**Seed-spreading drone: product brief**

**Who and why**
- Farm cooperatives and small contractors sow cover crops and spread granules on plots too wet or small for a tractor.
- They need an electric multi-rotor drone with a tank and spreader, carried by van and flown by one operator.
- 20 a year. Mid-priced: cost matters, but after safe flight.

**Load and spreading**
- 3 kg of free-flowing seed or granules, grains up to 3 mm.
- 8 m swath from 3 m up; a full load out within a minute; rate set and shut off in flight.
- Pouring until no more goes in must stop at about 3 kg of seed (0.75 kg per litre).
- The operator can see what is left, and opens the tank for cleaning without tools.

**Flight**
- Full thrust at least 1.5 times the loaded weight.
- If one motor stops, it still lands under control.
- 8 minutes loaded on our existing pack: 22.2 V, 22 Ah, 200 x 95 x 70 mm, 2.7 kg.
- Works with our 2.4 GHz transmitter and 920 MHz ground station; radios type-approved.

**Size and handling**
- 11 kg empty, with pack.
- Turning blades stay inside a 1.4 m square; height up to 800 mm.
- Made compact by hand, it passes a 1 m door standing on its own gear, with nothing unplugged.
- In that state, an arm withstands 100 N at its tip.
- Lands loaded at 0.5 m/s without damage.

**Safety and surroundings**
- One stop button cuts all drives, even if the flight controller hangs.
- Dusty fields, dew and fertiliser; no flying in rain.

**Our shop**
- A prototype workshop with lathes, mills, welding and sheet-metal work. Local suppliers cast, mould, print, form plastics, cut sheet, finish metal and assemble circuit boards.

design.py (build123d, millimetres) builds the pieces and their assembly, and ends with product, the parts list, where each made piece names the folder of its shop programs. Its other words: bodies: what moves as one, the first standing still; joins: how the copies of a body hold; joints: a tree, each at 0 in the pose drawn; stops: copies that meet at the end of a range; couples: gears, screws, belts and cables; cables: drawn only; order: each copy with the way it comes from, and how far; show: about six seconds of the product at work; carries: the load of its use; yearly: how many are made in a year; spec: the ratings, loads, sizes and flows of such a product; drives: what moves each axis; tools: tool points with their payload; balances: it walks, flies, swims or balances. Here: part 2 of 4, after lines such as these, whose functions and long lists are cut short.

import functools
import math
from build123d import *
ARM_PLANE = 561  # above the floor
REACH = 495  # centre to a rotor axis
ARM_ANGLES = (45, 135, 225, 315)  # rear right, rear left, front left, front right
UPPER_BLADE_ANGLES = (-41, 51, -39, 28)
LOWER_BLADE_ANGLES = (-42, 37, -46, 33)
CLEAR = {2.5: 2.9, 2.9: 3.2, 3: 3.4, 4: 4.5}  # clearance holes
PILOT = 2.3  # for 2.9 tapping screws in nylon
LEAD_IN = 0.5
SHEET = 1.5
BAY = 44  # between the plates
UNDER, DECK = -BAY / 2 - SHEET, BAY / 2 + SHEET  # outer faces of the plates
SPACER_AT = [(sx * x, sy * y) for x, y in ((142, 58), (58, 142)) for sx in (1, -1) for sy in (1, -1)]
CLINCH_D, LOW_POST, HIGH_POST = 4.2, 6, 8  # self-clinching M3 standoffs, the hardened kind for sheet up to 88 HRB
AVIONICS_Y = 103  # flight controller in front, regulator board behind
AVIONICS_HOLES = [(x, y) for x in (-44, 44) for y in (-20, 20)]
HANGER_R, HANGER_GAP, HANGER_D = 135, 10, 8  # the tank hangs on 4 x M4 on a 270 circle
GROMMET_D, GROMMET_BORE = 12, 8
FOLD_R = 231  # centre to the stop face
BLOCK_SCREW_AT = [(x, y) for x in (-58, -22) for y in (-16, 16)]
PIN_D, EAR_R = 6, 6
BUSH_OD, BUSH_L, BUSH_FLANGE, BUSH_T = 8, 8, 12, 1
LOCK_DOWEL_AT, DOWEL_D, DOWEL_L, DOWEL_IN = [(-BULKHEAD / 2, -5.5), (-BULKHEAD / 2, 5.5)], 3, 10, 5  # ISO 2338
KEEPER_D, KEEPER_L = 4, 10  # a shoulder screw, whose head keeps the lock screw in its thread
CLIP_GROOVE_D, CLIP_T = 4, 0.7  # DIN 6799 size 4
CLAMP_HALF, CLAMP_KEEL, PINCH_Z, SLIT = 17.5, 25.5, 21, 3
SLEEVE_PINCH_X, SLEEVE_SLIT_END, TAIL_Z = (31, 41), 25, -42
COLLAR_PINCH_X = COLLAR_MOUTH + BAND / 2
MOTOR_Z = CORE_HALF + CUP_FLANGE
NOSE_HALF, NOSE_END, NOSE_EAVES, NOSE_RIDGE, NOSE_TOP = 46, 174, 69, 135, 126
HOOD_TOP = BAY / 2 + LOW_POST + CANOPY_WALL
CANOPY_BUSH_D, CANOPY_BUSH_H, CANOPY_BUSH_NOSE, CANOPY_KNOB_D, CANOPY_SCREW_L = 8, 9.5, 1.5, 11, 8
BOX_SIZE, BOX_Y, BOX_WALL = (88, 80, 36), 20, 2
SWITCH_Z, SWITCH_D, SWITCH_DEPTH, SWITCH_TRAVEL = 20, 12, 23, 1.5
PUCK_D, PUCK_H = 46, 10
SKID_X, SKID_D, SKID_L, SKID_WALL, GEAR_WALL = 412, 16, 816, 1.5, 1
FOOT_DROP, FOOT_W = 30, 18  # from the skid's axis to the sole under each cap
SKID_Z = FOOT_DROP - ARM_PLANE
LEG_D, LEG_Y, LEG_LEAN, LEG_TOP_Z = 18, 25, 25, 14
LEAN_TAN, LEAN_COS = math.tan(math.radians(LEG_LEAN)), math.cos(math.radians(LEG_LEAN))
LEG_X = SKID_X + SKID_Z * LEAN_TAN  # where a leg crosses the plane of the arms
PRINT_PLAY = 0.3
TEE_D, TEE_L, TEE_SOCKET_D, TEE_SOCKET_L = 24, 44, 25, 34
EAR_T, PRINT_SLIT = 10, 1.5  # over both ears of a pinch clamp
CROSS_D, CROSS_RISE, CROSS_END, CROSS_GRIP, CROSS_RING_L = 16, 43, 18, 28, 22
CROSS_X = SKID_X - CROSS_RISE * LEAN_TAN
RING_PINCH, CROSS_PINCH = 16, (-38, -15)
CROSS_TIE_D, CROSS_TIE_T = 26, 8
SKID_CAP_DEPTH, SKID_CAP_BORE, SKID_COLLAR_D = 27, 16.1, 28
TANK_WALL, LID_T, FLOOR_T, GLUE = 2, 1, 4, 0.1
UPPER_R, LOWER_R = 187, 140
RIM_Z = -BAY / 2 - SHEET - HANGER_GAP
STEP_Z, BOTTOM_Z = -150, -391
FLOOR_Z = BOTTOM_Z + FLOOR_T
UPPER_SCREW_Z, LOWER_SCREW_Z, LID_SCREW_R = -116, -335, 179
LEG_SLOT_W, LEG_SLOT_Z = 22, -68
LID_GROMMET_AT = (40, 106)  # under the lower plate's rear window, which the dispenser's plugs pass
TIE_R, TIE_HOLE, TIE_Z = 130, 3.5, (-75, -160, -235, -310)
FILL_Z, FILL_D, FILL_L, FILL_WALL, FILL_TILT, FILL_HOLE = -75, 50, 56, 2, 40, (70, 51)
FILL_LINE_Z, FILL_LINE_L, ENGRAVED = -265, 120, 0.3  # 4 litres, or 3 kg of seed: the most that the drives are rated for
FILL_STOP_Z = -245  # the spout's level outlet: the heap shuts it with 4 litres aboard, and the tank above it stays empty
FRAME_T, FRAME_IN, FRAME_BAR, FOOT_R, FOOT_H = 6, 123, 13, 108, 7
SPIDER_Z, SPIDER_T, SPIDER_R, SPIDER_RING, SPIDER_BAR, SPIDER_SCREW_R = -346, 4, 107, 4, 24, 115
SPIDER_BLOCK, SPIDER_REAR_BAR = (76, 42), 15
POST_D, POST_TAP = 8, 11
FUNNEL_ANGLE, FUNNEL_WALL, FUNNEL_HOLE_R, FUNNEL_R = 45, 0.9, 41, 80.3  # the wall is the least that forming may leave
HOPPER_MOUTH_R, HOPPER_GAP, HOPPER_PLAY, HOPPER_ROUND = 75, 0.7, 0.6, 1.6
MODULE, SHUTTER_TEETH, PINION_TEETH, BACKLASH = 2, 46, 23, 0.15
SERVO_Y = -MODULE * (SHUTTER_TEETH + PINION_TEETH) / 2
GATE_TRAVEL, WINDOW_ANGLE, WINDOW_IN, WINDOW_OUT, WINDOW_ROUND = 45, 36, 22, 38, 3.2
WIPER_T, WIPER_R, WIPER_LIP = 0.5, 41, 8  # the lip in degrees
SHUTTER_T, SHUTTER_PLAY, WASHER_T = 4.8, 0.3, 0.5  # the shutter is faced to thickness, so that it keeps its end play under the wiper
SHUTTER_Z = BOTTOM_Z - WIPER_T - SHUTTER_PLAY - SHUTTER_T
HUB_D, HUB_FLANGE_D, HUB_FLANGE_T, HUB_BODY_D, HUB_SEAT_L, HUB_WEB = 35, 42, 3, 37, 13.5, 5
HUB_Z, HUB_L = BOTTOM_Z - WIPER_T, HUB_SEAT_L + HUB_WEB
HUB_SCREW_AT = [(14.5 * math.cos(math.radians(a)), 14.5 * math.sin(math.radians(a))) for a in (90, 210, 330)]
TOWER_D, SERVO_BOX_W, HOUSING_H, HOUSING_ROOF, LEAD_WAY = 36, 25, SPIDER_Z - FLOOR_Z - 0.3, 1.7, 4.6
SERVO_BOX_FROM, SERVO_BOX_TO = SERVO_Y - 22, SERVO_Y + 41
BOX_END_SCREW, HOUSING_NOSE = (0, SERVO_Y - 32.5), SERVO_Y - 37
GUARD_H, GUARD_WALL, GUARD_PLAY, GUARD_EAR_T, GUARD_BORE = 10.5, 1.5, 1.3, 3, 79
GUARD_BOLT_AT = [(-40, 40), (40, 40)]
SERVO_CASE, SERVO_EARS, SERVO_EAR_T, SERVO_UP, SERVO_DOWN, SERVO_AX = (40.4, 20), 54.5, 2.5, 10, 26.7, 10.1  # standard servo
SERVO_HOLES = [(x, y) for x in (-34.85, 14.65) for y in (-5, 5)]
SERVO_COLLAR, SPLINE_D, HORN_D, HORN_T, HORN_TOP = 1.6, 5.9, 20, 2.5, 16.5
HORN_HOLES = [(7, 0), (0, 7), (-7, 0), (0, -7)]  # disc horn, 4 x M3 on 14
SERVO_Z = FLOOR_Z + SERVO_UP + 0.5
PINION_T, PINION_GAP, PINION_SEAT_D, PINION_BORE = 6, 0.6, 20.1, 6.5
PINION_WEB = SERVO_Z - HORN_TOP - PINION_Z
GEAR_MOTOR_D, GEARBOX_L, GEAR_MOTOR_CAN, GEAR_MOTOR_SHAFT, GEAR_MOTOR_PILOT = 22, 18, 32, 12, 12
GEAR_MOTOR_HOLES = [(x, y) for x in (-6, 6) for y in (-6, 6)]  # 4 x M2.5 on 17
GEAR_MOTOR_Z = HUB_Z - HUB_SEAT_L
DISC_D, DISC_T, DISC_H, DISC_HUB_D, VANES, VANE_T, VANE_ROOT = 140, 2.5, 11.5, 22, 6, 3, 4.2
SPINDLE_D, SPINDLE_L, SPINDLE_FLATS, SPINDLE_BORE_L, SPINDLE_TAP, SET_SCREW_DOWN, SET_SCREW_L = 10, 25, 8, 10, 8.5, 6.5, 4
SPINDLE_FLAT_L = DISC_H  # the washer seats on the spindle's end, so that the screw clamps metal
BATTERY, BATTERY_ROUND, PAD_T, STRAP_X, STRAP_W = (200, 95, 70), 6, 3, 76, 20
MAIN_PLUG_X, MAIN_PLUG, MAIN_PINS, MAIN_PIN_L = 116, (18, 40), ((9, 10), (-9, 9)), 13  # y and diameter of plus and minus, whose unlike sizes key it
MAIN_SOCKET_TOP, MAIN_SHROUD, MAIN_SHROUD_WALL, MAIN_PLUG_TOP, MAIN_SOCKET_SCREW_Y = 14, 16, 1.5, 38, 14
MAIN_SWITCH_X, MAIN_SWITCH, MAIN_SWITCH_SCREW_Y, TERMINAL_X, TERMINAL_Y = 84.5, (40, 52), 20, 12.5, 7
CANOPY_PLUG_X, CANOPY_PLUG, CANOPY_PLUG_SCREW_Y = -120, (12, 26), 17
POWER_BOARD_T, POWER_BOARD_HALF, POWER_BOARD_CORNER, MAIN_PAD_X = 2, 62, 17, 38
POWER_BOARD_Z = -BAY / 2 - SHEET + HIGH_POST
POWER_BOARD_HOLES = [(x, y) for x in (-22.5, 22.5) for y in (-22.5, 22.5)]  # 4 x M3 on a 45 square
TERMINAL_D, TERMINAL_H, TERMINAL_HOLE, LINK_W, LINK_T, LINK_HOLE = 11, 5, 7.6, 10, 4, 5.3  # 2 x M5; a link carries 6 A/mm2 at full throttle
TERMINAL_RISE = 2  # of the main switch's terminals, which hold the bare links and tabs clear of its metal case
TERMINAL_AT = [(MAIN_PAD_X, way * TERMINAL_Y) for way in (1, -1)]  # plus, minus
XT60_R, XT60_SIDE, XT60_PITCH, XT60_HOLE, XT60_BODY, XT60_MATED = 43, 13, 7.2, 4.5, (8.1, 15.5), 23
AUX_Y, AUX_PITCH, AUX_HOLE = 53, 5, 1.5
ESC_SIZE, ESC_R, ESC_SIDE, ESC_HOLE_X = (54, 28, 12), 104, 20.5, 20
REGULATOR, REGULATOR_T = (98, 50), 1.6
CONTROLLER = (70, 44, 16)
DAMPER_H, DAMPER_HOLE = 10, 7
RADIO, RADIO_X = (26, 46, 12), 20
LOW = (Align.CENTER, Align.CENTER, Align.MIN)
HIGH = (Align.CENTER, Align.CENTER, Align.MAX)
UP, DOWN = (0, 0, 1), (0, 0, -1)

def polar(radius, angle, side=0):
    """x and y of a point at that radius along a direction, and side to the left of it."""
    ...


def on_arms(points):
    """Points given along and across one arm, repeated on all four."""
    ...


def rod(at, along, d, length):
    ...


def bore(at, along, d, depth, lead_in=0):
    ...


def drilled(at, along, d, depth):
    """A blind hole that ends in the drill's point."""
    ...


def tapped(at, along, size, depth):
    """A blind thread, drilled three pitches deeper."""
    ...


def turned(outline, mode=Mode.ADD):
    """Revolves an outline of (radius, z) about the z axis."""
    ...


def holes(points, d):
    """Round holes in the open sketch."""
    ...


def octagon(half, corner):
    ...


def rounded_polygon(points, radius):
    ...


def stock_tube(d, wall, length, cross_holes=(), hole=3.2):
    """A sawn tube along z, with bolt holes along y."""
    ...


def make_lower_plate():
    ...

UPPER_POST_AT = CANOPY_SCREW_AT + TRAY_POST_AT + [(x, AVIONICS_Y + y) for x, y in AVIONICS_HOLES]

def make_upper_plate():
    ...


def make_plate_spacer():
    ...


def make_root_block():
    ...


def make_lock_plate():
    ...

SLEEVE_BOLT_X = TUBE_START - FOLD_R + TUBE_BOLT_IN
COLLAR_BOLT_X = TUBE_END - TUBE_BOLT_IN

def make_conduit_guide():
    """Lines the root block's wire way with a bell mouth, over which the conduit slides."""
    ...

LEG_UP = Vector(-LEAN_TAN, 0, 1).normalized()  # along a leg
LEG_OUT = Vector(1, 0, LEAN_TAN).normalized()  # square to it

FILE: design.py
def make_cross_clamp():
    """A band round the leg and a socket for the cross tube; the origin is where their axes meet."""
    mouth = -CROSS_END - CROSS_GRIP
    band = Plane((0, 0, 0), x_dir=LEG_OUT, z_dir=LEG_UP)
    with BuildPart() as clamp:
        with Locations(band):
            Cylinder(TEE_SOCKET_D / 2, CROSS_RING_L)
            with Locations((RING_PINCH - 3, 0, 0)):
                Box(15, EAR_T, 11)
        rod((mouth, 0, 0), (1, 0, 0), CROSS_D + 7, -mouth - 3)
        with Locations((CROSS_PINCH[0], 0, CROSS_PINCH[1] + 3)):
            Box(11, EAR_T, 15)
        bore(LEG_UP * -CROSS_RING_L, LEG_UP, LEG_D + PRINT_PLAY / 2, 2 * CROSS_RING_L)
        bore((mouth, 0, 0), (1, 0, 0), CROSS_D + PRINT_PLAY / 2, CROSS_GRIP, LEAD_IN)
        with Locations(band):
            Box(2 * RING_PINCH, PRINT_SLIT, 2 * CROSS_RING_L, align=(Align.MIN, Align.CENTER, Align.CENTER), mode=Mode.SUBTRACT)
        with Locations((mouth, 0, 0)):
            Box(CROSS_GRIP - 4, PRINT_SLIT, 2 * CROSS_D, align=(Align.MIN, Align.CENTER, Align.MAX), mode=Mode.SUBTRACT)
        for at in (LEG_OUT * RING_PINCH, Vector(CROSS_PINCH[0], 0, CROSS_PINCH[1])):
            bore(at - Vector(0, EAR_T, 0), (0, 1, 0), CLEAR[3], 2 * EAR_T)
    return clamp.part


def make_cross_tie():
    """The bar that joins the ends of the two cross tubes."""
    with BuildPart() as tie:
        with BuildSketch():
            SlotCenterToCenter(2 * LEG_Y, CROSS_TIE_D, rotation=90)
        extrude(amount=CROSS_TIE_T)
        chamfer(tie.faces().filter_by(Axis.Z).edges(), 1)
        for y in (-LEG_Y, LEG_Y):
            for z, way in ((0, UP), (CROSS_TIE_T, DOWN)):
                bore((0, y, z), way, CROSS_D + PRINT_PLAY, CROSS_TIE_T, LEAD_IN)
    return tie.part


SKID_CAP_PARTING = 7


def make_skid_cap():
    """Mouth on z = 0: a thick collar with the foot that the craft stands on toward +x, and a nose over the tube's end."""
    nose, end = SKID_D / 2 + 2, SKID_CAP_DEPTH + 3
    with BuildPart() as cap:
        with BuildSketch() as collar:
            Circle(SKID_COLLAR_D / 2)
            Rectangle(FOOT_DROP, FOOT_W, align=(Align.MIN, Align.CENTER))
            fillet(collar.vertices().filter_by(lambda v: abs(abs(v.Y) - FOOT_W / 2) < 0.01), 3)
        extrude(amount=2 * SKID_CAP_PARTING)
        fillet(cap.faces().filter_by(Axis.Z).edges(), 2.5)
        Cylinder(nose, end, align=LOW)
        fillet(cap.edges().sort_by(Axis.Z)[-1], 3)
        bore((0, 0, 0), UP, SKID_CAP_BORE, SKID_CAP_DEPTH, 1)
    return cap.part


# ================================================================ tank
LEG_SLOT_ANGLE = math.degrees(math.asin(LEG_Y / UPPER_R))
LEG_SLOT_ANGLES = [side + way * LEG_SLOT_ANGLE for side in (0, 180) for way in (1, -1)]
UPPER_WALL_Z, RING_Z, LOWER_WALL_Z = STEP_Z, STEP_Z - TANK_WALL, FLOOR_Z + 0.3


def tank_wall(radius, height, screw_z):
    with BuildSketch() as ring:
        Circle(radius)
        Circle(radius - TANK_WALL, mode=Mode.SUBTRACT)
    extrude(ring.sketch, amount=height)
    for angle in ARM_ANGLES:
        bore((0, 0, screw_z), (*polar(1, angle), 0), CLEAR[3], 2 * radius)


def make_upper_wall():
    with BuildPart() as shell:
        tank_wall(UPPER_R, RIM_Z - UPPER_WALL_Z, UPPER_SCREW_Z - UPPER_WALL_Z)
        for angle in LEG_SLOT_ANGLES:  # the legs lean in through the rim
            with BuildSketch(Plane((0, 0, RIM_Z - UPPER_WALL_Z), x_dir=DOWN, z_dir=(*polar(1, angle), 0))):
                SlotCenterToCenter(2 * (RIM_Z - LEG_SLOT_Z), LEG_SLOT_W)
            extrude(amount=2 * UPPER_R, mode=Mode.SUBTRACT)
        with BuildSketch(Plane((0, 0, FILL_Z - UPPER_WALL_Z), x_dir=UP, z_dir=(0, 1, 0))):
            SlotOverall(*FILL_HOLE)
        extrude(amount=2 * UPPER_R, mode=Mode.SUBTRACT)
    return shell.part


def make_lower_wall():
    with BuildPart() as shell:
        tank_wall(LOWER_R, RING_Z - LOWER_WALL_Z, LOWER_SCREW_Z - LOWER_WALL_Z)
        with BuildSketch(Plane.XY.offset(FILL_LINE_Z - LOWER_WALL_Z)):  # fill line, under the filler
            Circle(LOWER_R - TANK_WALL + ENGRAVED)
            Rectangle(FILL_LINE_L, LOWER_R, align=(Align.CENTER, Align.MIN), mode=Mode.INTERSECT)
        extrude(amount=ENGRAVED / 2, both=True, mode=Mode.SUBTRACT)
    return shell.part


def make_step_ring():
    """Lies between the edges of the two walls, so that their diameters needn't fit it; it is cemented once the frames hold both."""
    with BuildPart() as ring:
        with BuildSketch():
            Circle(UPPER_R + 0.5)
            Circle(LOWER_R - TANK_WALL + 0.3, mode=Mode.SUBTRACT)
        extrude(amount=TANK_WALL)
    return ring.part


def gate_window(angle=WINDOW_ANGLE):
    """One metering window, about +x."""
    with BuildSketch() as window:
        Circle(WINDOW_OUT)
        Circle(WINDOW_IN, mode=Mode.SUBTRACT)
        Polygon((0, 0), polar(2 * WINDOW_OUT, -angle / 2), polar(2 * WINDOW_OUT, angle / 2), align=None, mode=Mode.INTERSECT)
        fillet(window.vertices(), WINDOW_ROUND)
    return window.sketch


def make_tank_floor():
    """Hangs under the wall on four thumb screws, and comes off with the dispenser to empty and clean the tank."""
    with BuildPart() as floor:
        with BuildSketch():
            Circle(LOWER_R)
            with PolarLocations(0, 4, GATE_TRAVEL - WIPER_LIP / 2):
                add(gate_window(WINDOW_ANGLE + WIPER_LIP), mode=Mode.SUBTRACT)
            holes([(0, 0)], GEAR_MOTOR_D + 0.2)
            holes([*HUB_SCREW_AT, BOX_END_SCREW], CLEAR[2.9])
            holes(GUARD_BOLT_AT, CLEAR[3])
            holes(on_arms([(SPIDER_SCREW_R, 0)]), CLEAR[4])
            with Locations((0, SERVO_Y + 3.5)):
                SlotOverall(21, 14, rotation=90, mode=Mode.SUBTRACT)  # for the servo's collar
            holes([(0, SERVO_Y)], HORN_D + 1)
        extrude(amount=FLOOR_T)
    return floor.part


POST_L = SPIDER_Z - FOOT_H - FLOOR_Z


def make_floor_post():
    """Hangs the floor on a tank frame's foot."""
    with BuildPart() as post:
        Cylinder(POST_D / 2, POST_L, align=LOW)
        chamfer(post.edges().filter_by(GeomType.CIRCLE), 0.3)
        tapped((0, 0, 0), UP, 4, POST_TAP)
        tapped((0, 0, POST_L), DOWN, 3, POST_TAP)
    return post.part


def make_tank_lid():
    leg_x = LEG_X - RIM_Z * LEAN_TAN
    with BuildPart() as lid:
        with BuildSketch():
            Circle(UPPER_R)
            with Locations(*[(side * (leg_x + 18), y) for side in (1, -1) for y in (-LEG_Y, LEG_Y)]):
                SlotCenterToCenter(40, LEG_SLOT_W, mode=Mode.SUBTRACT)
            holes(on_arms([(HANGER_R, 0)]), HANGER_D + 0.6)  # the spacers stand on the frames, so that the hanger screws clamp metal only
            holes(on_arms([(LID_SCREW_R, 0)]), CLEAR[3])
            holes([LID_GROMMET_AT], GROMMET_D)
        extrude(amount=LID_T)
    return lid.part


FRAME_OUT, FRAME_LEG = UPPER_R - TANK_WALL - 0.05, LOWER_R - TANK_WALL - 0.05
FRAME_TAPS = [  # mouth as (radius, height), direction, thread, depth
    ((HANGER_R, RIM_Z), (0, -1), 4, 10), ((LID_SCREW_R, RIM_Z), (0, -1), 3, 8), ((FRAME_OUT, UPPER_SCREW_Z), (-1, 0), 3, 7.5), ((FRAME_LEG, LOWER_SCREW_Z), (-1, 0), 3, 7.5)]


def tank_frame_blank():
    """As cut: x is the radius from the tank's axis and y the height."""
    foot = SPIDER_Z - FOOT_H
    with BuildSketch() as window:
        with Locations((FRAME_LEG, STEP_Z + FRAME_BAR)):
            Rectangle(FRAME_OUT - FRAME_LEG - FRAME_BAR + 1, RIM_Z - STEP_Z - 2 * FRAME_BAR, align=(Align.MIN, Align.MIN))
        corners = window.vertices().sort_by_distance((0, BOTTOM_Z))
        fillet(corners[0], 20)
        fillet(corners[1:], 8)
    with BuildPart() as blank:
        with BuildSketch():
            Polygon((FRAME_IN, RIM_Z), (FRAME_IN, SPIDER_Z), (FOOT_R, SPIDER_Z), (FOOT_R, foot), (FRAME_LEG, foot), (FRAME_LEG, STEP_Z), (FRAME_OUT, STEP_Z), (FRAME_OUT, RIM_Z), align=None)
            add(window.sketch, mode=Mode.SUBTRACT)
        extrude(amount=FRAME_T / 2, both=True)
    return blank.part


def make_tank_frame():
    with BuildPart() as frame:
        add(tank_frame_blank())
        for at, along, size, depth in FRAME_TAPS:
            tapped((*at, 0), (*along, 0), size, depth)
        bore((SPIDER_SCREW_R, SPIDER_Z, 0), (0, -1, 0), CLEAR[3], FOOT_H)
        for z in TIE_Z:
            bore((TIE_R, z, FRAME_T / 2), DOWN, TIE_HOLE, FRAME_T)
    return frame.part


def spider_bars(play=0):
    with BuildSketch() as bars:
        Rectangle(2 * SPIDER_R, SPIDER_BAR + 2 + 2 * play)
        Rectangle(SPIDER_BAR + 2 * play, SPIDER_R, align=(Align.CENTER, Align.MAX))
        Rectangle(*SPIDER_BLOCK, align=(Align.CENTER, Align.MIN))
        with GridLocations(SPIDER_BLOCK[0] - SPIDER_REAR_BAR, 0, 2, 1):
            Rectangle(SPIDER_REAR_BAR + 2 * play, SPIDER_R, align=(Align.CENTER, Align.MIN))
    return bars.sketch


def make_spider():
    """Ring and cross that tie the four frames together and carry the hopper cone."""
    with BuildSketch() as windows:
        Circle(SPIDER_R - SPIDER_RING)
        add(spider_bars(), mode=Mode.SUBTRACT)
        fillet(windows.vertices(), 2)
    with BuildPart() as spider:
        with BuildSketch():
            Circle(SPIDER_R)
            with PolarLocations(0, 4, ARM_ANGLES[0]):
                add(rounded_polygon([(90, -30), (FRAME_IN - 0.3, -10), (FRAME_IN - 0.3, 10), (90, 30)], 3))
            add(windows.sketch, mode=Mode.SUBTRACT)
            holes(on_arms([(SPIDER_SCREW_R, 0)]), CLEAR[3])
        extrude(amount=SPIDER_T)
    return spider.part


FUNNEL_SLOPE = math.tan(math.radians(FUNNEL_ANGLE))
FUNNEL_LIFT = FUNNEL_WALL * math.hypot(1, FUNNEL_SLOPE)
HOPPER_R = LOWER_R - TANK_WALL - GLUE  # bonded and sealed with clear silicone
FUNNEL_Z = FLOOR_Z + GLUE
HOPPER_Z = FUNNEL_Z + (HOPPER_MOUTH_R - FUNNEL_HOLE_R) * FUNNEL_SLOPE + FUNNEL_LIFT + HOPPER_GAP


def cone_shell(inner, outer, plan):
    """A formed cone whose mouth lies on z = 0, trimmed to a plan."""
    low, high = -2 * FUNNEL_SLOPE, (outer - inner + 2) * FUNNEL_SLOPE
    turned([(inner - 2, low), (outer + 2, high), (outer + 2, high + FUNNEL_LIFT), (inner - 2, low + FUNNEL_LIFT)])
    extrude(plan, amount=2 * high, both=True, mode=Mode.INTERSECT)


def funnel_plan():
    with BuildSketch() as plan:
        Circle(FUNNEL_R)
        Circle(FUNNEL_HOLE_R, mode=Mode.SUBTRACT)
        Rectangle(SERVO_BOX_W + 2 * GLUE, 2 * FUNNEL_R, align=(Align.CENTER, Align.MAX), mode=Mode.SUBTRACT)
    return plan.sketch


def make_funnel():
    """The hopper's lower part, from the spider down to the gate, sealed with silicone to the floor and the drive housing"""
    with BuildPart() as funnel:
        cone_shell(FUNNEL_HOLE_R, FUNNEL_R, funnel_plan())
    return funnel.part


def hopper_plan():
    seat_r = HOPPER_MOUTH_R + (SPIDER_Z + SPIDER_T - HOPPER_Z) / FUNNEL_SLOPE + HOPPER_PLAY
    with BuildSketch() as notches:
        add(spider_bars(HOPPER_PLAY + 0.2))
        Circle(seat_r, mode=Mode.INTERSECT)
        fillet(notches.vertices().filter_by(lambda v: math.hypot(v.X, v.Y) > seat_r - 0.1 and abs(v.Y) > 1), HOPPER_ROUND)
    with BuildSketch() as plan:
        Circle(HOPPER_R)
        Circle(HOPPER_MOUTH_R, mode=Mode.SUBTRACT)
        add(notches.sketch, mode=Mode.SUBTRACT)
        for angle, leads in zip(ARM_ANGLES, (3, 0, 0, 0)):  # slots for the frames; the dispenser's leads climb the first
            with PolarLocations(FRAME_IN - HOPPER_PLAY - leads, 1, angle):
                RectangleRounded(30, FRAME_T + 2 * HOPPER_PLAY, HOPPER_ROUND, align=(Align.MIN, Align.CENTER), mode=Mode.SUBTRACT)
    return plan.sketch


def make_hopper_cone():
    """The hopper's upper part: it straddles the spider's bars, and its mouth laps into the funnel"""
    with BuildPart() as cone:
        cone_shell(HOPPER_MOUTH_R, HOPPER_R, hopper_plan())
    return cone.part


FILL_WAY = Vector(0, *polar(1, FILL_TILT))
SPOUT_L = (FILL_Z - FILL_STOP_Z) / FILL_WAY.Z + FILL_D  # inside the tank, before its end is cut level


def make_filler_neck():
    """A spout on a saddle, bonded to the back of the tank. It reaches down to the middle of the hopper and is the fill stop:
    grain can't rise above its outlet, so the neck backs up at the rated load. The origin is on the tank's outside."""
    with BuildPart() as neck:
        with BuildSketch(Plane((0, -10, 0), x_dir=UP, z_dir=(0, 1, 0))):
            RectangleRounded(FILL_HOLE[0] + 12, FILL_HOLE[1] + 20, 16)
        extrude(amount=20)
        with Locations((0, -UPPER_R, 0)):
            Cylinder(UPPER_R + FILL_WALL, 2 * UPPER_R, mode=Mode.INTERSECT)
            Cylinder(UPPER_R + GLUE / 2, 2 * UPPER_R, mode=Mode.SUBTRACT)
        rod(FILL_WAY * -SPOUT_L, FILL_WAY, FILL_D, SPOUT_L + FILL_L)
        bore(FILL_WAY * FILL_L, -FILL_WAY, FILL_D - 2 * FILL_WALL, SPOUT_L + FILL_L, LEAD_IN)
        split(bisect_by=Plane.XY.offset(FILL_STOP_Z - FILL_Z))
    return neck.part


# ================================================================ dispenser
SERVO_SCREW_AT = [(-y, SERVO_Y - x) for x, y in SERVO_HOLES]
SERVO_LEAD_Z = SERVO_Z + SERVO_DOWN - 4


def make_drive_housing():
    """A hood on the tank floor over gear motor and servo, with no opening toward the load: their leads leave by its nose, outside the funnel, in silicone."""
    inside, ledge = HOUSING_H - HOUSING_ROOF, SERVO_Z - FLOOR_Z
    servo_mid = SERVO_Y + SERVO_CASE[0] / 2 - SERVO_AX
    with BuildPart() as housing:
        with BuildSketch():
            Circle(TOWER_D / 2)
            Rectangle(10, -HOUSING_NOSE, align=(Align.CENTER, Align.MAX))
            with Locations((0, (SERVO_BOX_FROM + SERVO_BOX_TO) / 2)):
                RectangleRounded(SERVO_BOX_W, SERVO_BOX_TO - SERVO_BOX_FROM, 4)
        extrude(amount=HOUSING_H)
        bore((0, 0, 0), UP, GEAR_MOTOR_D + 0.8, inside, LEAD_IN)
        with Locations((0, servo_mid, 0)):
            Box(SERVO_CASE[1] + 0.6, SERVO_CASE[0] + 0.6, inside, align=LOW, mode=Mode.SUBTRACT)
            Box(SERVO_CASE[1] + 0.6, SERVO_EARS + 2.5, ledge, align=LOW, mode=Mode.SUBTRACT)
        Box(LEAD_WAY, SERVO_EARS / 2 - servo_mid, inside, align=(Align.CENTER, Align.MAX, Align.MIN), mode=Mode.SUBTRACT)
        with Locations((0, 0, inside)):
            Box(LEAD_WAY, -HOUSING_NOSE, 9, align=(Align.CENTER, Align.MAX, Align.MAX), mode=Mode.SUBTRACT)
        for x, y in (*HUB_SCREW_AT, BOX_END_SCREW):
            bore((x, y, 0), UP, PILOT, 11, 0.4)
        for x, y in SERVO_SCREW_AT:
            bore((x, y, ledge), UP, PILOT, 9)
    return housing.part


HUB_JOURNAL = HUB_Z - SHUTTER_Z + WASHER_T
HUB_OUTLINE = [  # journal, flange and body, downward from the wiper
    (HUB_D / 2 - 0.4, 0), (HUB_D / 2 - 0.1, -0.3), (HUB_D / 2 - 0.1, -HUB_JOURNAL), (HUB_FLANGE_D / 2, -HUB_JOURNAL), (HUB_FLANGE_D / 2, -HUB_JOURNAL - HUB_FLANGE_T),
    (HUB_BODY_D / 2, -HUB_JOURNAL - HUB_FLANGE_T), (HUB_BODY_D / 2, 0.3 - HUB_L), (HUB_BODY_D / 2 - 0.3, -HUB_L)]
HUB_SEAT_R, HUB_BORE = GEAR_MOTOR_D / 2 + 0.1, GEAR_MOTOR_PILOT + 0.1
HUB_INSIDE = [(HUB_SEAT_R + LEAD_IN, 0), (HUB_SEAT_R, -LEAD_IN), (HUB_SEAT_R, -HUB_SEAT_L), (HUB_BORE / 2, -HUB_SEAT_L)]


def make_gate_hub():
    """The shutter turns on it, and the gear motor stands in it on its pilot; the disc runs on that motor's own sealed bearings."""
    with BuildPart() as hub:
        turned([*HUB_OUTLINE, (HUB_BORE / 2, -HUB_L), *HUB_INSIDE[::-1]])
        for x, y in HUB_SCREW_AT:
            bore((x, y, -HUB_L), UP, CLEAR[2.9], HUB_L)
        for x, y in GEAR_MOTOR_HOLES:
            bore((x, y, -HUB_L), UP, CLEAR[2.5], HUB_WEB + 0.1)
    return hub.part


def make_gate_wiper():
    """Soft foil between floor and shutter. It is each window's closing edge, and lifts over a grain that would jam the gate."""
    with BuildPart() as wiper:
        with BuildSketch():
            Circle(WIPER_R)
            with PolarLocations(0, 4, GATE_TRAVEL):
                add(gate_window(), mode=Mode.SUBTRACT)
            holes([(0, 0)], GEAR_MOTOR_D + 0.2)
            holes(HUB_SCREW_AT, CLEAR[2.9])
        extrude(amount=WIPER_T)
    return wiper.part


def round_gears(gap):
    with BuildSketch() as outline:
        Circle(tip_radius(SHUTTER_TEETH) + gap)
        with Locations((0, SERVO_Y)):
            Circle(tip_radius(PINION_TEETH) + gap)
    return outline.sketch


def make_gear_guard():
    """Shuts the gate's gears in against the floor, whose underside is z = 0; the grain falls through the collar in its middle."""
    with BuildPart() as guard:
        extrude(round_gears(GUARD_PLAY + GUARD_WALL), amount=-GUARD_H)
        with BuildSketch():
            for x, y in (*GUARD_BOLT_AT, BOX_END_SCREW):
                SlotCenterPoint((0.9 * x, 0.9 * y), (x, y), 9)
            holes(GUARD_BOLT_AT, CLEAR[3])
            holes([BOX_END_SCREW], CLEAR[2.9])
        extrude(amount=-GUARD_EAR_T)
        extrude(round_gears(GUARD_PLAY), amount=GUARD_WALL - GUARD_H, mode=Mode.SUBTRACT)
        rod((0, 0, -GUARD_H), UP, GUARD_BORE + 2 * GUARD_WALL, GUARD_H + SHUTTER_Z - BOTTOM_Z - 0.5)
        bore((0, 0, 0), DOWN, GUARD_BORE, GUARD_H)
    return guard.part


def make_thrust_washer():
    with BuildPart() as washer:
        with BuildSketch():
            Circle(HUB_FLANGE_D / 2)
            Circle(HUB_D / 2 + 0.2, mode=Mode.SUBTRACT)
        extrude(amount=WASHER_T)
    return washer.part


def tip_radius(teeth):
    return MODULE * (teeth + 2) / 2


def spur_gear(teeth):
    """Involute outline, 20 degrees, with a tooth on +x."""
    pressure, pitch_r = math.radians(20), MODULE * teeth / 2
    base, root, tip = pitch_r * math.cos(pressure), pitch_r - 1.25 * MODULE, tip_radius(teeth)

    def half_angle(r):
        roll = math.acos(min(base / r, 1))
        return math.degrees((math.pi * MODULE / 2 - BACKLASH) / (2 * pitch_r) + math.tan(pressure) - pressure - math.tan(roll) + roll)

    radii = [root + (tip - root) * k / 5 for k in range(6)]
    with BuildSketch() as tooth:
        with BuildLine():
            right = Spline(*[polar(r, -half_angle(r)) for r in radii])
            left = Spline(*[polar(r, half_angle(r)) for r in radii])
            ThreePointArc(right @ 1, (tip, 0), left @ 1)
            Polyline(left @ 0, (root - 1, 0), right @ 0)
        make_face()
    with BuildSketch() as gear:
        Circle(root)
        with PolarLocations(0, teeth):
            add(tooth.sketch)
    return gear.sketch


def make_shutter():
    with BuildPart() as shutter:
        with BuildSketch():
            add(spur_gear(SHUTTER_TEETH))
            with PolarLocations(0, 4):
                add(gate_window(), mode=Mode.SUBTRACT)
        extrude(amount=SHUTTER_T)
        bore((0, 0, SHUTTER_T), DOWN, HUB_D, SHUTTER_T, LEAD_IN)
    return shutter.part


def make_pinion():
    with BuildPart() as pinion:
        extrude(spur_gear(PINION_TEETH), amount=PINION_T)
        bore((0, 0, PINION_T), DOWN, PINION_SEAT_D, PINION_T - PINION_WEB, 0.3)  # seat of the servo's horn
        bore((0, 0, 0), UP, PINION_BORE, PINION_T)
        for x, y in HORN_HOLES:
            bore((x, y, 0), UP, 3.2, PINION_WEB)
    return pinion.part


SPINDLE_OUTLINE = [(SPINDLE_D / 2 - LEAD_IN, -SPINDLE_L), (SPINDLE_D / 2, LEAD_IN - SPINDLE_L), (SPINDLE_D / 2, 0)]


def make_spindle():
    with BuildPart() as spindle:
        turned([(0, -SPINDLE_L), *SPINDLE_OUTLINE, (0, 0)])
        drilled((0, 0, 0), DOWN, 3.8, SPINDLE_BORE_L + 1)
        bore((0, 0, 0), DOWN, 4, SPINDLE_BORE_L, 0.3)
        bore((0, 0, -SET_SCREW_DOWN), (1, 0, 0), 3, SPINDLE_D)  # M3 set screw on the shaft's flat
        tapped((0, 0, -SPINDLE_L), UP, 4, SPINDLE_TAP)
        with Locations((0, SPINDLE_FLATS, -SPINDLE_L), (0, -SPINDLE_FLATS, -SPINDLE_L)):
            Box(SPINDLE_D, SPINDLE_FLATS, SPINDLE_FLAT_L, align=LOW, mode=Mode.SUBTRACT)  # flats that drive the disc
    return spindle.part

def make_spreading_disc():
    with BuildSketch() as drive:
        Circle(SPINDLE_D / 2 + 0.09)
        Rectangle(2 * SPINDLE_D, SPINDLE_FLATS + 0.15, mode=Mode.INTERSECT)
        fillet(drive.vertices(), 1.6)
    with BuildPart() as disc:
        Cylinder(DISC_D / 2, DISC_T, align=LOW)
        with BuildSketch() as vanes:
            Circle(DISC_HUB_D / 2)
            with PolarLocations(0, VANES):
                Rectangle(DISC_D, VANE_T, align=(Align.MIN, Align.CENTER))
            fillet([v for v in vanes.vertices() if math.hypot(v.X, v.Y) < DISC_HUB_D], VANE_ROOT)
            Circle(DISC_D / 2, mode=Mode.INTERSECT)
        extrude(amount=DISC_H)
        extrude(drive.sketch, amount=DISC_H, mode=Mode.SUBTRACT)
    return disc.part


# ---------------------------------------------------------------- bought: servo and gear motor
def make_servo_case():
    """The ears' underside lies on z = 0 and the output points up."""
    mid = SERVO_AX - SERVO_CASE[0] / 2
    with BuildPart() as case:
        with Locations((mid, 0, -SERVO_DOWN)):
            Box(*SERVO_CASE, SERVO_UP + SERVO_DOWN, align=LOW)
        fillet(case.edges().filter_by(Axis.Z), 1)
        with BuildSketch():
            with Locations((mid, 0)):
                RectangleRounded(SERVO_EARS, SERVO_CASE[1], 1.6)
            holes(SERVO_HOLES, 4.4)
        extrude(amount=SERVO_EAR_T)
        rod((0, 0, SERVO_UP), UP, 13, SERVO_COLLAR)
        rod((-8, 0, SERVO_UP), UP, 10, SERVO_COLLAR)
        bore((0, 0, SERVO_UP + SERVO_COLLAR), DOWN, SPLINE_D + 0.4, 2)
        with Locations((SERVO_AX, 0, 4 - SERVO_DOWN)):
            Box(3, 4.5, 1.9, mode=Mode.SUBTRACT)  # where the lead comes out
    return case.part


def make_servo_output():
    """The splined shaft with its disc horn."""
    low, under = SERVO_UP + SERVO_COLLAR - 2, HORN_TOP - HORN_T
    with BuildPart() as output:
        turned([(0, low), (SPLINE_D / 2, low), (SPLINE_D / 2, low + 2.5), (4.5, low + 2.5), (4.5, under), (HORN_D / 2, under), (HORN_D / 2, HORN_TOP), (2.75, HORN_TOP),
                (2.2, HORN_TOP + 1.5), (0, HORN_TOP + 1.5)])
        for x, y in HORN_HOLES:
            bore((x, y, HORN_TOP), DOWN, 3, HORN_T)
    return output.part


def make_gear_motor():
    """The gearbox's face lies on z = 0 and the shaft points up."""
    end = -GEARBOX_L - GEAR_MOTOR_CAN
    with BuildPart() as motor:
        r = GEAR_MOTOR_D / 2
        turned([(0, end - 2), (3.5, end - 2), (3.5, end), (r - 0.8, end), (r - 0.2, end + 0.6), (r - 0.2, -GEARBOX_L), (r, -GEARBOX_L), (r, 0),
                (GEAR_MOTOR_PILOT / 2, 0), (GEAR_MOTOR_PILOT / 2, 2), (0, 2)])
        with Locations((7, 0, end), (-7, 0, end)):
            Box(0.5, 2, 5, align=HIGH)  # terminals
        for x, y in GEAR_MOTOR_HOLES:
            bore((x, y, 0), DOWN, 2.5, 4)
        bore((0, 0, 2), DOWN, 4.06, 8)
    return motor.part


def make_gear_motor_shaft():
    with BuildPart() as shaft:
        rod((0, 0, -6), UP, 3.98, GEAR_MOTOR_SHAFT + 6)
        chamfer(shaft.edges().sort_by(Axis.Z)[-1], 0.4)
        with Locations((3.5, 0, GEAR_MOTOR_SHAFT)):
            Box(4, 4, 8, align=HIGH, mode=Mode.SUBTRACT)
    return shaft.part


# ================================================================ electrics
XT60_AT = [(angle, side) for angle in ARM_ANGLES for side in (XT60_SIDE, -XT60_SIDE)]


def make_power_board():
    with BuildPart() as board:
        with BuildSketch():
            Polygon(*octagon(POWER_BOARD_HALF, POWER_BOARD_CORNER), align=None)
            holes(POWER_BOARD_HOLES, 3.2)
            holes([polar(XT60_R, angle, side + way * XT60_PITCH / 2) for angle, side in XT60_AT for way in (1, -1)], XT60_HOLE)
            holes(TERMINAL_AT, TERMINAL_HOLE)
            holes([(way * AUX_PITCH / 2, AUX_Y) for way in (1, -1)], AUX_HOLE)
        extrude(amount=POWER_BOARD_T)
    return board.part


def make_regulator_board():
    with BuildPart() as board:
        with BuildSketch():
            Rectangle(*REGULATOR)
            holes(AVIONICS_HOLES, 3.2)
        extrude(amount=REGULATOR_T)
    return board.part


def xt60_outline(inset):
    """Keyed by two cut corners at the minus pole."""
    x, y = XT60_BODY[0] / 2 - inset, XT60_BODY[1] / 2 - inset
    return [(x, y), (-x, y), (-x, 2.4 - y), (2.4 - x, -y), (x - 2.4, -y), (x, 2.4 - y)]


def make_motor_socket():
    with BuildPart() as socket:
        for inset, height in ((0, 8), (0.9, 15)):
            with BuildSketch():
                Polygon(*xt60_outline(inset), align=None)
            extrude(amount=height)
        for way in (1, -1):
            rod((0, way * XT60_PITCH / 2, 0), DOWN, XT60_HOLE - 0.1, POWER_BOARD_T + 1)
    return socket.part


def make_motor_plug():
    with BuildPart() as plug:
        with BuildSketch(Plane.XY.offset(8)):
            Polygon(*xt60_outline(0), align=None)
        extrude(amount=XT60_MATED - 8)
        with BuildSketch(Plane.XY.offset(8)):
            Polygon(*xt60_outline(0.9), align=None)
        extrude(amount=7.2, mode=Mode.SUBTRACT)
    return plug.part


def make_speed_controller():
    length, width, height = ESC_SIZE
    with BuildPart() as esc:
        with BuildSketch():
            RectangleRounded(length, width, 2)
        extrude(amount=height - 3)
        with Locations((3, 0, height - 3)):
            with GridLocations(0, 3.5, 1, 8):
                Box(length - 12, 1.2, 3, align=LOW)  # cooling fins
        for x in (-ESC_HOLE_X, ESC_HOLE_X):
            bore((x, 0, 0), UP, 3, 6)
    return esc.part


def make_battery():
    with BuildPart() as pack:
        Box(*BATTERY, align=LOW)
        fillet(pack.edges(), BATTERY_ROUND)
    return pack.part


def make_battery_strap():
    """Closed round battery, pad and tray; z = 0 is the tray's underside."""
    height = SHEET + PAD_T + BATTERY[2]
    with BuildSketch() as inside:
        Rectangle(BATTERY[1], height, align=(Align.CENTER, Align.MIN))
        fillet(inside.vertices().group_by(Axis.Y)[-1], BATTERY_ROUND)
    with BuildPart() as strap:
        with BuildSketch(Plane.YZ):
            offset(inside.sketch, 1.2)
            add(inside.sketch, mode=Mode.SUBTRACT)
        extrude(amount=STRAP_W / 2, both=True)
    return strap.part


BOARD_TOP = POWER_BOARD_Z + POWER_BOARD_T
TERMINAL_Z = BOARD_TOP + TERMINAL_H
MAIN_SWITCH_TOP = TERMINAL_Z - TERMINAL_RISE
MAIN_PIN_Z = MAIN_SOCKET_TOP - MAIN_SHROUD
MAIN_SWITCH_TERMINALS = [(x, y) for x in (-TERMINAL_X, TERMINAL_X) for y in (TERMINAL_Y, -TERMINAL_Y)]  # load side, battery side
LINK_PITCH = MAIN_SWITCH_X - TERMINAL_X - MAIN_PAD_X


def make_main_socket():
    """The craft's half, dead when it is open: two pins in a shroud, and tabs that bolt on to the main switch. z = 0 is the plane of the arms."""
    reach = MAIN_SWITCH_X + TERMINAL_X - MAIN_PLUG_X
    with BuildPart() as socket:
        with BuildSketch(Plane.XY.offset(-BAY / 2)):
            RectangleRounded(*MAIN_PLUG, 3)
        extrude(amount=BAY / 2 + MAIN_SOCKET_TOP)
        with BuildSketch(Plane.XY.offset(MAIN_SOCKET_TOP)):
            RectangleRounded(*(size - 2 * MAIN_SHROUD_WALL for size in MAIN_PLUG), 2)
        extrude(amount=-MAIN_SHROUD, mode=Mode.SUBTRACT)
        for y, d in MAIN_PINS:
            rod((0, y, MAIN_PIN_Z), UP, d, MAIN_PIN_L)
        with BuildSketch(Plane.XY.offset(TERMINAL_Z)):
            for y in (TERMINAL_Y, -TERMINAL_Y):
                SlotCenterPoint((reach / 2, y), (reach, y), LINK_W)
                holes([(reach, y)], LINK_HOLE)
        extrude(amount=LINK_T)
        for way in (1, -1):
            bore((0, way * MAIN_SOCKET_SCREW_Y, -BAY / 2), UP, 3, 6)
    return socket.part


def make_main_plug():
    """The battery's half, always live: its contacts lie 3 mm deep in the bores of an insulating nose."""
    with BuildPart() as plug:
        with BuildSketch(Plane.XY.offset(MAIN_SOCKET_TOP)):
            RectangleRounded(*MAIN_PLUG, 3)
        extrude(amount=MAIN_PLUG_TOP - MAIN_SOCKET_TOP)
        with BuildSketch(Plane.XY.offset(MAIN_SOCKET_TOP)):
            RectangleRounded(*(size - 2 * MAIN_SHROUD_WALL - 0.2 for size in MAIN_PLUG), 2)
        extrude(amount=0.2 - MAIN_SHROUD)
        for y, d in MAIN_PINS:
            bore((0, y, MAIN_PIN_Z), UP, d, MAIN_PIN_L + 1)
        with Locations((0, 0, MAIN_PLUG_TOP - 2)):
            Box(MAIN_PLUG[0] - 6, MAIN_PLUG[1] + 6, 3, align=HIGH)  # for the fingers
    return plug.part


def make_main_switch():
    """A bank of transistors in a finned case, with a current sensor; it stands on z = 0, and its four M5 terminals rise from insulating bushes in the case."""
    (length, width), height = MAIN_SWITCH, MAIN_SWITCH_TOP + BAY / 2
    with BuildPart() as switch:
        with BuildSketch():
            RectangleRounded(length, width, 2)
        extrude(amount=height)
        with Locations((0, width / 2 - 5, height), (0, 5 - width / 2, height)):
            with GridLocations(0, 4, 1, 3):
                Box(length - 6, 1.2, 8, align=LOW)  # cooling fins
        for x, y in MAIN_SWITCH_TERMINALS:
            rod((x, y, height), UP, TERMINAL_D, TERMINAL_RISE)
            bore((x, y, height + TERMINAL_RISE), DOWN, 5, 8)
        for way in (1, -1):
            bore((0, way * MAIN_SWITCH_SCREW_Y, 0), UP, 3, 6)
            with Locations((0, way * TERMINAL_Y, height)):
                Box(3.6, 8, 3, align=HIGH, mode=Mode.SUBTRACT)  # sockets for the stop loop and the sensor's lead
    return switch.part


def make_terminal_post():
    """The spigot under z = 0 is soldered into the board."""
    with BuildPart() as post:
        Cylinder(TERMINAL_D / 2, TERMINAL_H, align=LOW)
        Cylinder(TERMINAL_HOLE / 2 - 0.05, POWER_BOARD_T, align=HIGH)
        bore((0, 0, TERMINAL_H), DOWN, 5, TERMINAL_H + POWER_BOARD_T)  # M5
    return post.part


def make_bus_link():
    """Joins a terminal of the main switch to its post on the power board."""
    with BuildPart() as link:
        with BuildSketch():
            with Locations((LINK_PITCH / 2, 0)):
                RectangleRounded(LINK_PITCH + LINK_W + 2, LINK_W, 2)
            holes([(0, 0), (LINK_PITCH, 0)], LINK_HOLE)
        extrude(amount=LINK_T)
    return link.part


CANOPY_SOCKET_DOWN, CANOPY_SOCKET_FLANGE, CANOPY_PLUG_TOP = 13, 2.5, 20


def canopy_plug_nose():
    """Keyed by two cut corners."""
    x, y = CANOPY_PLUG[0] / 2 - 1.5, CANOPY_PLUG[1] / 2 - 1.5
    with BuildSketch(Plane.XY.offset(CANOPY_SOCKET_FLANGE)) as nose:
        Polygon((x, y), (-x, y), (-x, 2 - y), (2 - x, -y), (x - 2, -y), (x, 2 - y), align=None)
    return nose.sketch


def make_canopy_socket():
    with BuildPart() as socket:
        with BuildSketch():
            RectangleRounded(CANOPY_PLUG[0], 2 * CANOPY_PLUG_SCREW_Y + 8, 3)
            holes([(0, -CANOPY_PLUG_SCREW_Y), (0, CANOPY_PLUG_SCREW_Y)], 3.2)
        extrude(amount=CANOPY_SOCKET_FLANGE)
        with BuildSketch():
            RectangleRounded(*CANOPY_PLUG, 2)
        extrude(amount=-CANOPY_SOCKET_DOWN)
        extrude(canopy_plug_nose(), amount=10.5, dir=DOWN, mode=Mode.SUBTRACT)
    return socket.part


def make_canopy_plug():
    """All four leads of the canopy end in it."""
    with BuildPart() as plug:
        with BuildSketch(Plane.XY.offset(CANOPY_SOCKET_FLANGE)):
            RectangleRounded(*CANOPY_PLUG, 2)
        extrude(amount=CANOPY_PLUG_TOP - CANOPY_SOCKET_FLANGE)
        extrude(canopy_plug_nose(), amount=10, dir=DOWN)
    return plug.part


def cased_module(size, ports):
    """A cased board with a row of keyed sockets in its +y side."""
    with BuildPart() as case:
        Box(*size, align=LOW)
        fillet(case.edges().filter_by(Axis.Z), 3)
        chamfer(case.faces().sort_by(Axis.Z)[-1].edges(), 1)
        with Locations((0, size[1] / 2, size[2] / 2)):
            with GridLocations(5, 0, ports, 1):
                Box(3.6, 4, size[2] / 2, mode=Mode.SUBTRACT)
    return case.part


def make_flight_controller():
    return cased_module(CONTROLLER, 12)


def make_radio():
    return cased_module(RADIO, 3)


def make_satellite_receiver():
    with BuildPart() as puck:
        Cylinder(PUCK_D / 2, PUCK_H, align=LOW)
        fillet(puck.edges().sort_by(Axis.Z)[-1], 6)
        chamfer(puck.edges().sort_by(Axis.Z)[0], 3)
    return puck.part


def make_switch_body():
    with BuildPart() as body:
        turned([(0, -18), (5, -18), (5, -12), (SWITCH_D / 2, -12), (SWITCH_D / 2, 0), (7, 0), (7, 0.7), (6.2, 1.5), (4.6, 1.5), (4.6, -2.6), (0, -2.6)])
        with Locations((-2.5, 0, -SWITCH_DEPTH), (2.5, 0, -SWITCH_DEPTH)):
            Box(0.5, 2.2, 5, align=LOW)  # solder tabs
        bore((-5, 0, 2 - SWITCH_DEPTH), (1, 0, 0), 1.2, 10)
    return body.part


def make_switch_button():
    with BuildPart() as button:
        rod((0, 0, -1), UP, 9, 2.8)
        fillet(button.edges().sort_by(Axis.Z)[-1], 0.25)
    return button.part


def make_switch_nut():
    with BuildPart() as nut:
        with BuildSketch(Plane.XY.offset(-BOX_WALL)):
            RegularPolygon(7, 6, major_radius=False)
            Circle(SWITCH_D / 2 + 0.04, mode=Mode.SUBTRACT)
        extrude(amount=-3)
    return nut.part


def make_damper():
    """A hollow ball of soft silicone that buttons into two sheets; it keeps the controller's own frequency under half the rotors'."""
    neck, lip, top = DAMPER_HOLE / 2, DAMPER_HOLE / 2 + 1, DAMPER_H + SHEET
    with BuildPart() as damper:
        with Locations((0, 0, DAMPER_H / 2)):
            Sphere(DAMPER_H / 2 + 1.8)
            Box(2 * DAMPER_H, 2 * DAMPER_H, DAMPER_H, mode=Mode.INTERSECT)
        turned([(0, -SHEET - 2), (neck, -SHEET - 2), (lip, -SHEET - 0.8), (lip, -SHEET), (neck, -SHEET), (neck, top), (lip, top), (lip, top + 0.8), (neck, top + 2), (0, top + 2)])
        with Locations((0, 0, DAMPER_H / 2)):
            Sphere(DAMPER_H / 2 + 0.4, mode=Mode.SUBTRACT)
        bore((0, 0, top + 2), DOWN, 4.6, top + SHEET + 4)
    return damper.part


def make_grommet(panel):
    """The panel lies between z = 0 and z = -panel."""
    with BuildPart() as grommet:
        with Locations((0, 0, 1), (0, 0, -panel - 1)):
            Cylinder(GROMMET_D / 2 + 2, 2)
        fillet(grommet.edges(), 0.8)
        Cylinder(GROMMET_D / 2, panel, align=HIGH)
        bore((0, 0, 2), DOWN, GROMMET_BORE, panel + 4)
        fillet(grommet.edges().filter_by(GeomType.CIRCLE).filter_by(lambda e: abs(e.radius - GROMMET_BORE / 2) < 0.01), 0.4)
    return grommet.part


def make_fill_plug():
    r = FILL_D / 2 - FILL_WALL + 0.6  # the ribs are squeezed in the neck
    with BuildPart() as plug:
        Cylinder(FILL_D / 2 + 4, 5, align=LOW)  # stands over the neck, for the fingers
        fillet(plug.edges().sort_by(Axis.Z)[-1], 2)
        Cylinder(r - 1.6, 17, align=HIGH)
        for k in range(1, 5):
            rod((0, 0, -3.7 * k), UP, 2 * r, 1.5)
        bore((0, 0, 0), DOWN, 2 * r - 9, 17)
    return plug.part


def make_cable_tie():
    """Drawn through a hole in a tank frame and round the dispenser's cores; x is the radius from the tank's axis."""
    start, end = FRAME_IN - 3.4, TIE_R - 1.2
    with BuildSketch() as inside:
        with Locations(((start + end) / 2, 0)):
            Rectangle(end - start, FRAME_T)
    with BuildPart() as tie:
        with BuildSketch():
            offset(inside.sketch, 1)
            add(inside.sketch, mode=Mode.SUBTRACT)
        extrude(amount=1.25, both=True)
        with Locations((FRAME_IN + 2, FRAME_T / 2 + 2, 0)):
            Box(5, 3.6, 4.7)
    return tie.part


# ================================================================ standard parts
HEX_KEY, FLAT_HEAD_KEY = {2.5: 2, 3: 2.5, 4: 3}, {3: 2, 4: 2.5, 5: 3}


def hex_socket(top, across, depth):
    with BuildSketch(Plane.XY.offset(top)) as socket:
        RegularPolygon(across / 2, 6, major_radius=False)
    extrude(socket.sketch, amount=-depth, mode=Mode.SUBTRACT)


def shank(d, length):
    return [(0, -length), (0.38 * d, -length), (d / 2, 0.12 * d - length)]


def make_cap_screw(d, length):
    """ISO 4762."""
    r = {2.5: 4.5, 3: 5.5, 4: 7}[d] / 2
    with BuildPart() as screw:
        turned([*shank(d, length), (d / 2, 0), (r, 0), (r, 0.9 * d), (0.9 * r, d), (0, d)])
        hex_socket(d, HEX_KEY[d], 0.55 * d)
    return screw.part


def make_button_screw(d, length):
    """ISO 7380."""
    r, h = 0.95 * d, 0.55 * d
    with BuildPart() as screw:
        turned([*shank(d, length), (d / 2, 0), (r, 0), (r, 0.15 * h), (0.9 * r, 0.42 * h), (0.7 * r, 0.75 * h), (0.45 * r, h), (0, h)])
        hex_socket(h, FLAT_HEAD_KEY[d], 0.6 * h)
    return screw.part


def make_sunk_screw(d, length):
    """ISO 10642."""
    with BuildPart() as screw:
        turned([*shank(d, length), (d / 2, -0.62 * d), (1.12 * d, 0), (0, 0)])
        hex_socket(0, FLAT_HEAD_KEY[d], 0.44 * d)
    return screw.part


def make_tapping_screw(length):
    with BuildPart() as screw:
        turned([(0, -length), (0.3, -length), (1.45, 2.3 - length), (1.45, 0), (2.75, 0), (2.75, 1.4), (1.8, 2.4), (0, 2.4)])
        with Locations((0, 0, 2.4)):
            Box(3, 0.7, 1.3, align=HIGH, mode=Mode.SUBTRACT)
            Box(0.7, 3, 1.3, align=HIGH, mode=Mode.SUBTRACT)
    return screw.part


def knurled_head(top, d, height):
    with Locations((0, 0, top)):
        Cylinder(d / 2, height, align=HIGH)
        with PolarLocations(d / 2, round(1.5 * d)):
            Box(0.6, 0.6, height, rotation=(0, 0, 45), align=HIGH, mode=Mode.SUBTRACT)


def make_floor_screw():
    """DIN 464 M4 x 10."""
    with BuildPart() as screw:
        turned([*shank(4, 10), (2, 0), (4, 0), (4, 6), (0, 6)])
        knurled_head(9.5, 16, 3.5)
    return screw.part


def make_canopy_screw():
    """Waisted above its thread, so that it stays in its bush."""
    with BuildPart() as screw:
        turned([*shank(3, CANOPY_SCREW_L), (1.5, 3 - CANOPY_SCREW_L), (1.1, 3.4 - CANOPY_SCREW_L), (1.1, 0), (0, 0)])
        knurled_head(3.5, CANOPY_KNOB_D, 3.5)
    return screw.part


def make_canopy_bush():
    """Stands on the deck over a standoff, so that the screw clamps metal only; its nut holds it in the canopy."""
    seat_z, r = HOOD_TOP - DECK, CANOPY_BUSH_D / 2
    with BuildPart() as bush:
        turned([(0, 0), (r - 0.5, 0), (r - 0.5, CANOPY_BUSH_NOSE - 0.5), (r, CANOPY_BUSH_NOSE), (r, seat_z), (CANOPY_KNOB_D / 2 + 0.5, seat_z), (CANOPY_KNOB_D / 2 + 0.5, seat_z + 1), (r, CANOPY_BUSH_H), (0, CANOPY_BUSH_H)])
        bore((0, 0, 0), UP, CLINCH_D + 0.4, CANOPY_BUSH_H - 1.5, LEAD_IN)
        bore((0, 0, 0), UP, 3, CANOPY_BUSH_H)
    return bush.part


def make_canopy_nut():
    with BuildPart() as nut:
        with BuildSketch():
            RegularPolygon(5, 6, major_radius=False)
            Circle(CANOPY_BUSH_D / 2, mode=Mode.SUBTRACT)
        extrude(amount=-2.5)
    return nut.part


def make_lock_keeper():
    """Shoulder screw 4 x 10, M3; the shoulder seats on z = 0."""
    r = KEEPER_D / 2
    with BuildPart() as screw:
        turned([*shank(3, 7), (1.5, -1.5), (1.1, -1.5), (1.1, 0), (r, 0), (r, KEEPER_L), (3.5, KEEPER_L), (3.5, KEEPER_L + 2.7), (3.2, KEEPER_L + 3), (0, KEEPER_L + 3)])
        hex_socket(KEEPER_L + 3, 2, 1.8)
    return screw.part


def make_dowel():
    with BuildPart() as dowel:
        Cylinder(DOWEL_D / 2, DOWEL_L, align=LOW)
        chamfer(dowel.edges().filter_by(GeomType.CIRCLE), 0.3)
    return dowel.part


def make_set_screw():
    """ISO 4026 M3."""
    with BuildPart() as screw:
        turned([*shank(3, SET_SCREW_L), (1.5, 0), (0, 0)])
        hex_socket(0, 1.5, 1.5)
    return screw.part


def make_nut(d, across, hex_height, height):
    """ISO 10511, with its nylon collar."""
    with BuildPart() as nut:
        with BuildSketch():
            RegularPolygon(across / 2, 6, major_radius=False)
        extrude(amount=hex_height)
        with Locations((0, 0, hex_height)):
            Cone(0.47 * across, 0.4 * across, height - hex_height, align=LOW)
        bore((0, 0, 0), UP, d, height)
    return nut.part


def make_sleeve(d, bore_d, length):
    """Washers, plain spacers and clinch standoffs."""
    return stock_tube(d, (d - bore_d) / 2, length)


def make_hinge_bush():
    with BuildPart() as bush:
        turned([(PIN_D / 2, BUSH_T - BUSH_L), (BUSH_OD / 2 - 0.3, BUSH_T - BUSH_L), (BUSH_OD / 2, BUSH_T - BUSH_L + 0.5), (BUSH_OD / 2, 0),
                (BUSH_FLANGE / 2, 0), (BUSH_FLANGE / 2, BUSH_T), (PIN_D / 2 + 0.3, BUSH_T), (PIN_D / 2, BUSH_T - 0.3)])
    return bush.part


def make_pin_clip():
    with BuildPart() as clip:
        with BuildSketch():
            Circle(4.5)
            Circle(CLIP_GROOVE_D / 2, mode=Mode.SUBTRACT)
            Rectangle(5, 3.4, align=(Align.MIN, Align.CENTER), mode=Mode.SUBTRACT)
        extrude(amount=CLIP_T)
    return clip.part


# ================================================================ places
def seat(at, facing):
    """The place of a screw, nut or washer whose bearing face lies at a point and whose z axis points that way."""
    return Plane(at, z_dir=facing).location


BODY = Pos(0, 0, ARM_PLANE)
ARMS = [BODY * Rot(0, 0, angle) for angle in ARM_ANGLES]
FOLDS = [arm * Pos(FOLD_R, 0, 0) for arm in ARMS]
TIPS = [arm * Pos(REACH, 0, 0) for arm in ARMS]
MOTORS = [tip * flip * Pos(0, 0, MOTOR_Z) for tip in TIPS for flip in (Rot(0, 0, 0), Rot(180, 0, 0))]  # upper, then lower, arm by arm
UPPER_ROTORS = [tip * Rot(0, 0, blade - arm) for tip, arm, blade in zip(TIPS, ARM_ANGLES, UPPER_BLADE_ANGLES)]
LOWER_ROTORS = [tip * Rot(0, 0, blade - arm) for tip, arm, blade in zip(TIPS, ARM_ANGLES, LOWER_BLADE_ANGLES)]
BELLS = [place * Pos(0, 0, MOTOR_Z) for upper, lower in zip(UPPER_ROTORS, LOWER_ROTORS) for place in (upper, lower * Rot(180, 0, 0))]
SIDES = [BODY, BODY * Rot(0, 0, 180)]  # right, left
LEG_PLANES = [(side * Pos(0, y, 0), math.copysign(1, y)) for side in SIDES for y in (-LEG_Y, LEG_Y)]  # with the way along y that is outward
SOCKETS = [(plane * Pos(LEG_X, 0, 0), out) for plane, out in LEG_PLANES]
TEES = [(plane * Pos(SKID_X, 0, SKID_Z), out) for plane, out in LEG_PLANES]
CLAMPS = [(plane * Pos(CROSS_X, 0, SKID_Z + CROSS_RISE), out) for plane, out in LEG_PLANES]
CLAMP_PINCHES = [LEG_OUT * RING_PINCH, Vector(CROSS_PINCH[0], 0, CROSS_PINCH[1])]
ESCS = [arm * Pos(ESC_R, side, -BAY / 2) for arm in ARMS for side in (ESC_SIDE, -ESC_SIDE)]
XT60S = [BODY * Rot(0, 0, angle) * Pos(XT60_R, side, BOARD_TOP) for angle, side in XT60_AT]
AVIONICS = BODY * Pos(0, -AVIONICS_Y, DECK)
CONTROLLER_Z = DECK + DAMPER_H + SHEET
MAIN_SOCKET = BODY * Pos(MAIN_PLUG_X, 0, 0)
CANOPY_SOCKET = BODY * Pos(CANOPY_PLUG_X, 0, DECK)
TERMINAL_SCREW_AT = TERMINAL_AT + [(MAIN_SWITCH_X + x, y) for x, y in MAIN_SWITCH_TERMINALS]
TOP_BOX = BODY * Pos(0, BOX_Y, NOSE_TOP)
SWITCH = TOP_BOX * Location((0, BOX_SIZE[1] / 2, SWITCH_Z), (-90, 0, 0))
RADIO_Z = BOX_SIZE[2] - BOX_WALL - RADIO[2]
SERVO = BODY * Pos(0, SERVO_Y, SERVO_Z) * Rot(0, 0, -90) * Rot(180, 0, 0)
GEAR_MOTOR = BODY * Pos(0, 0, GEAR_MOTOR_Z) * Rot(180, 0, 0)
FILLER = BODY * Pos(0, UPPER_R, FILL_Z)
SPIDER_TOP = SPIDER_Z + SPIDER_T
TUBE_BOLT_R = (FOLD_R + SLEEVE_BOLT_X, REACH + COLLAR_BOLT_X)
PINCH_AT = [(FOLD_R + x, -PINCH_Z) for x in SLEEVE_PINCH_X] + [(REACH + COLLAR_PINCH_X, PINCH_Z)]

if __name__ == "__main__":
    def many(places, part):
        return [place * part for place in places]

    m3x6, m3x8, m3x10 = (make_button_screw(3, length) for length in (6, 8, 10))
    m3_nut, m4_nut = make_nut(3, 5.5, 2.4, 4), make_nut(4, 7, 3.2, 5)
    assembly = Compound(children=[
        BODY * Pos(0, 0, UNDER) * make_lower_plate(),  # Lower plate-1
        BODY * Pos(0, 0, BAY / 2) * make_upper_plate(),  # Upper plate-1
        *many([BODY * Pos(x, y, -BAY / 2) for x, y in SPACER_AT], make_plate_spacer()),  # Plate spacer
        *many([BODY * seat((x, y, UNDER), DOWN) for x, y in SPACER_AT], m3x8),  # Lower spacer screw
        *many([BODY * Pos(x, y, DECK) for x, y in SPACER_AT], m3x8),  # Upper spacer screw
        *many([BODY * Pos(x, y, UNDER) for x, y in POWER_BOARD_HOLES], make_sleeve(CLINCH_D, 3, HIGH_POST)),  # Board standoff
        *many([BODY * Pos(x, y, BAY / 2) for x, y in UPPER_POST_AT], make_sleeve(CLINCH_D, 3, LOW_POST)),  # Deck standoff
        *many(FOLDS, make_root_block()),  # Root block
        *many([fold * Location((-1, 0, 0), (0, 90, 0)) for fold in FOLDS], make_conduit_guide()),  # Conduit guide
        *many([fold * Pos(x, y, BAY / 2 - DOWEL_IN) for fold in FOLDS for x, y in LOCK_DOWEL_AT], make_dowel()),  # Lock dowel
        *many([fold * seat((x, y, UNDER), DOWN) for fold in FOLDS for x, y in BLOCK_SCREW_AT], m3x8),  # Lower block screw
        *many([fold * Pos(x, y, DECK) for fold in FOLDS for x, y in BLOCK_SCREW_AT], m3x8),  # Upper block screw
        *many([fold * Pos(0, 0, BAY / 2) for fold in FOLDS], make_lock_plate()),  # Lock plate
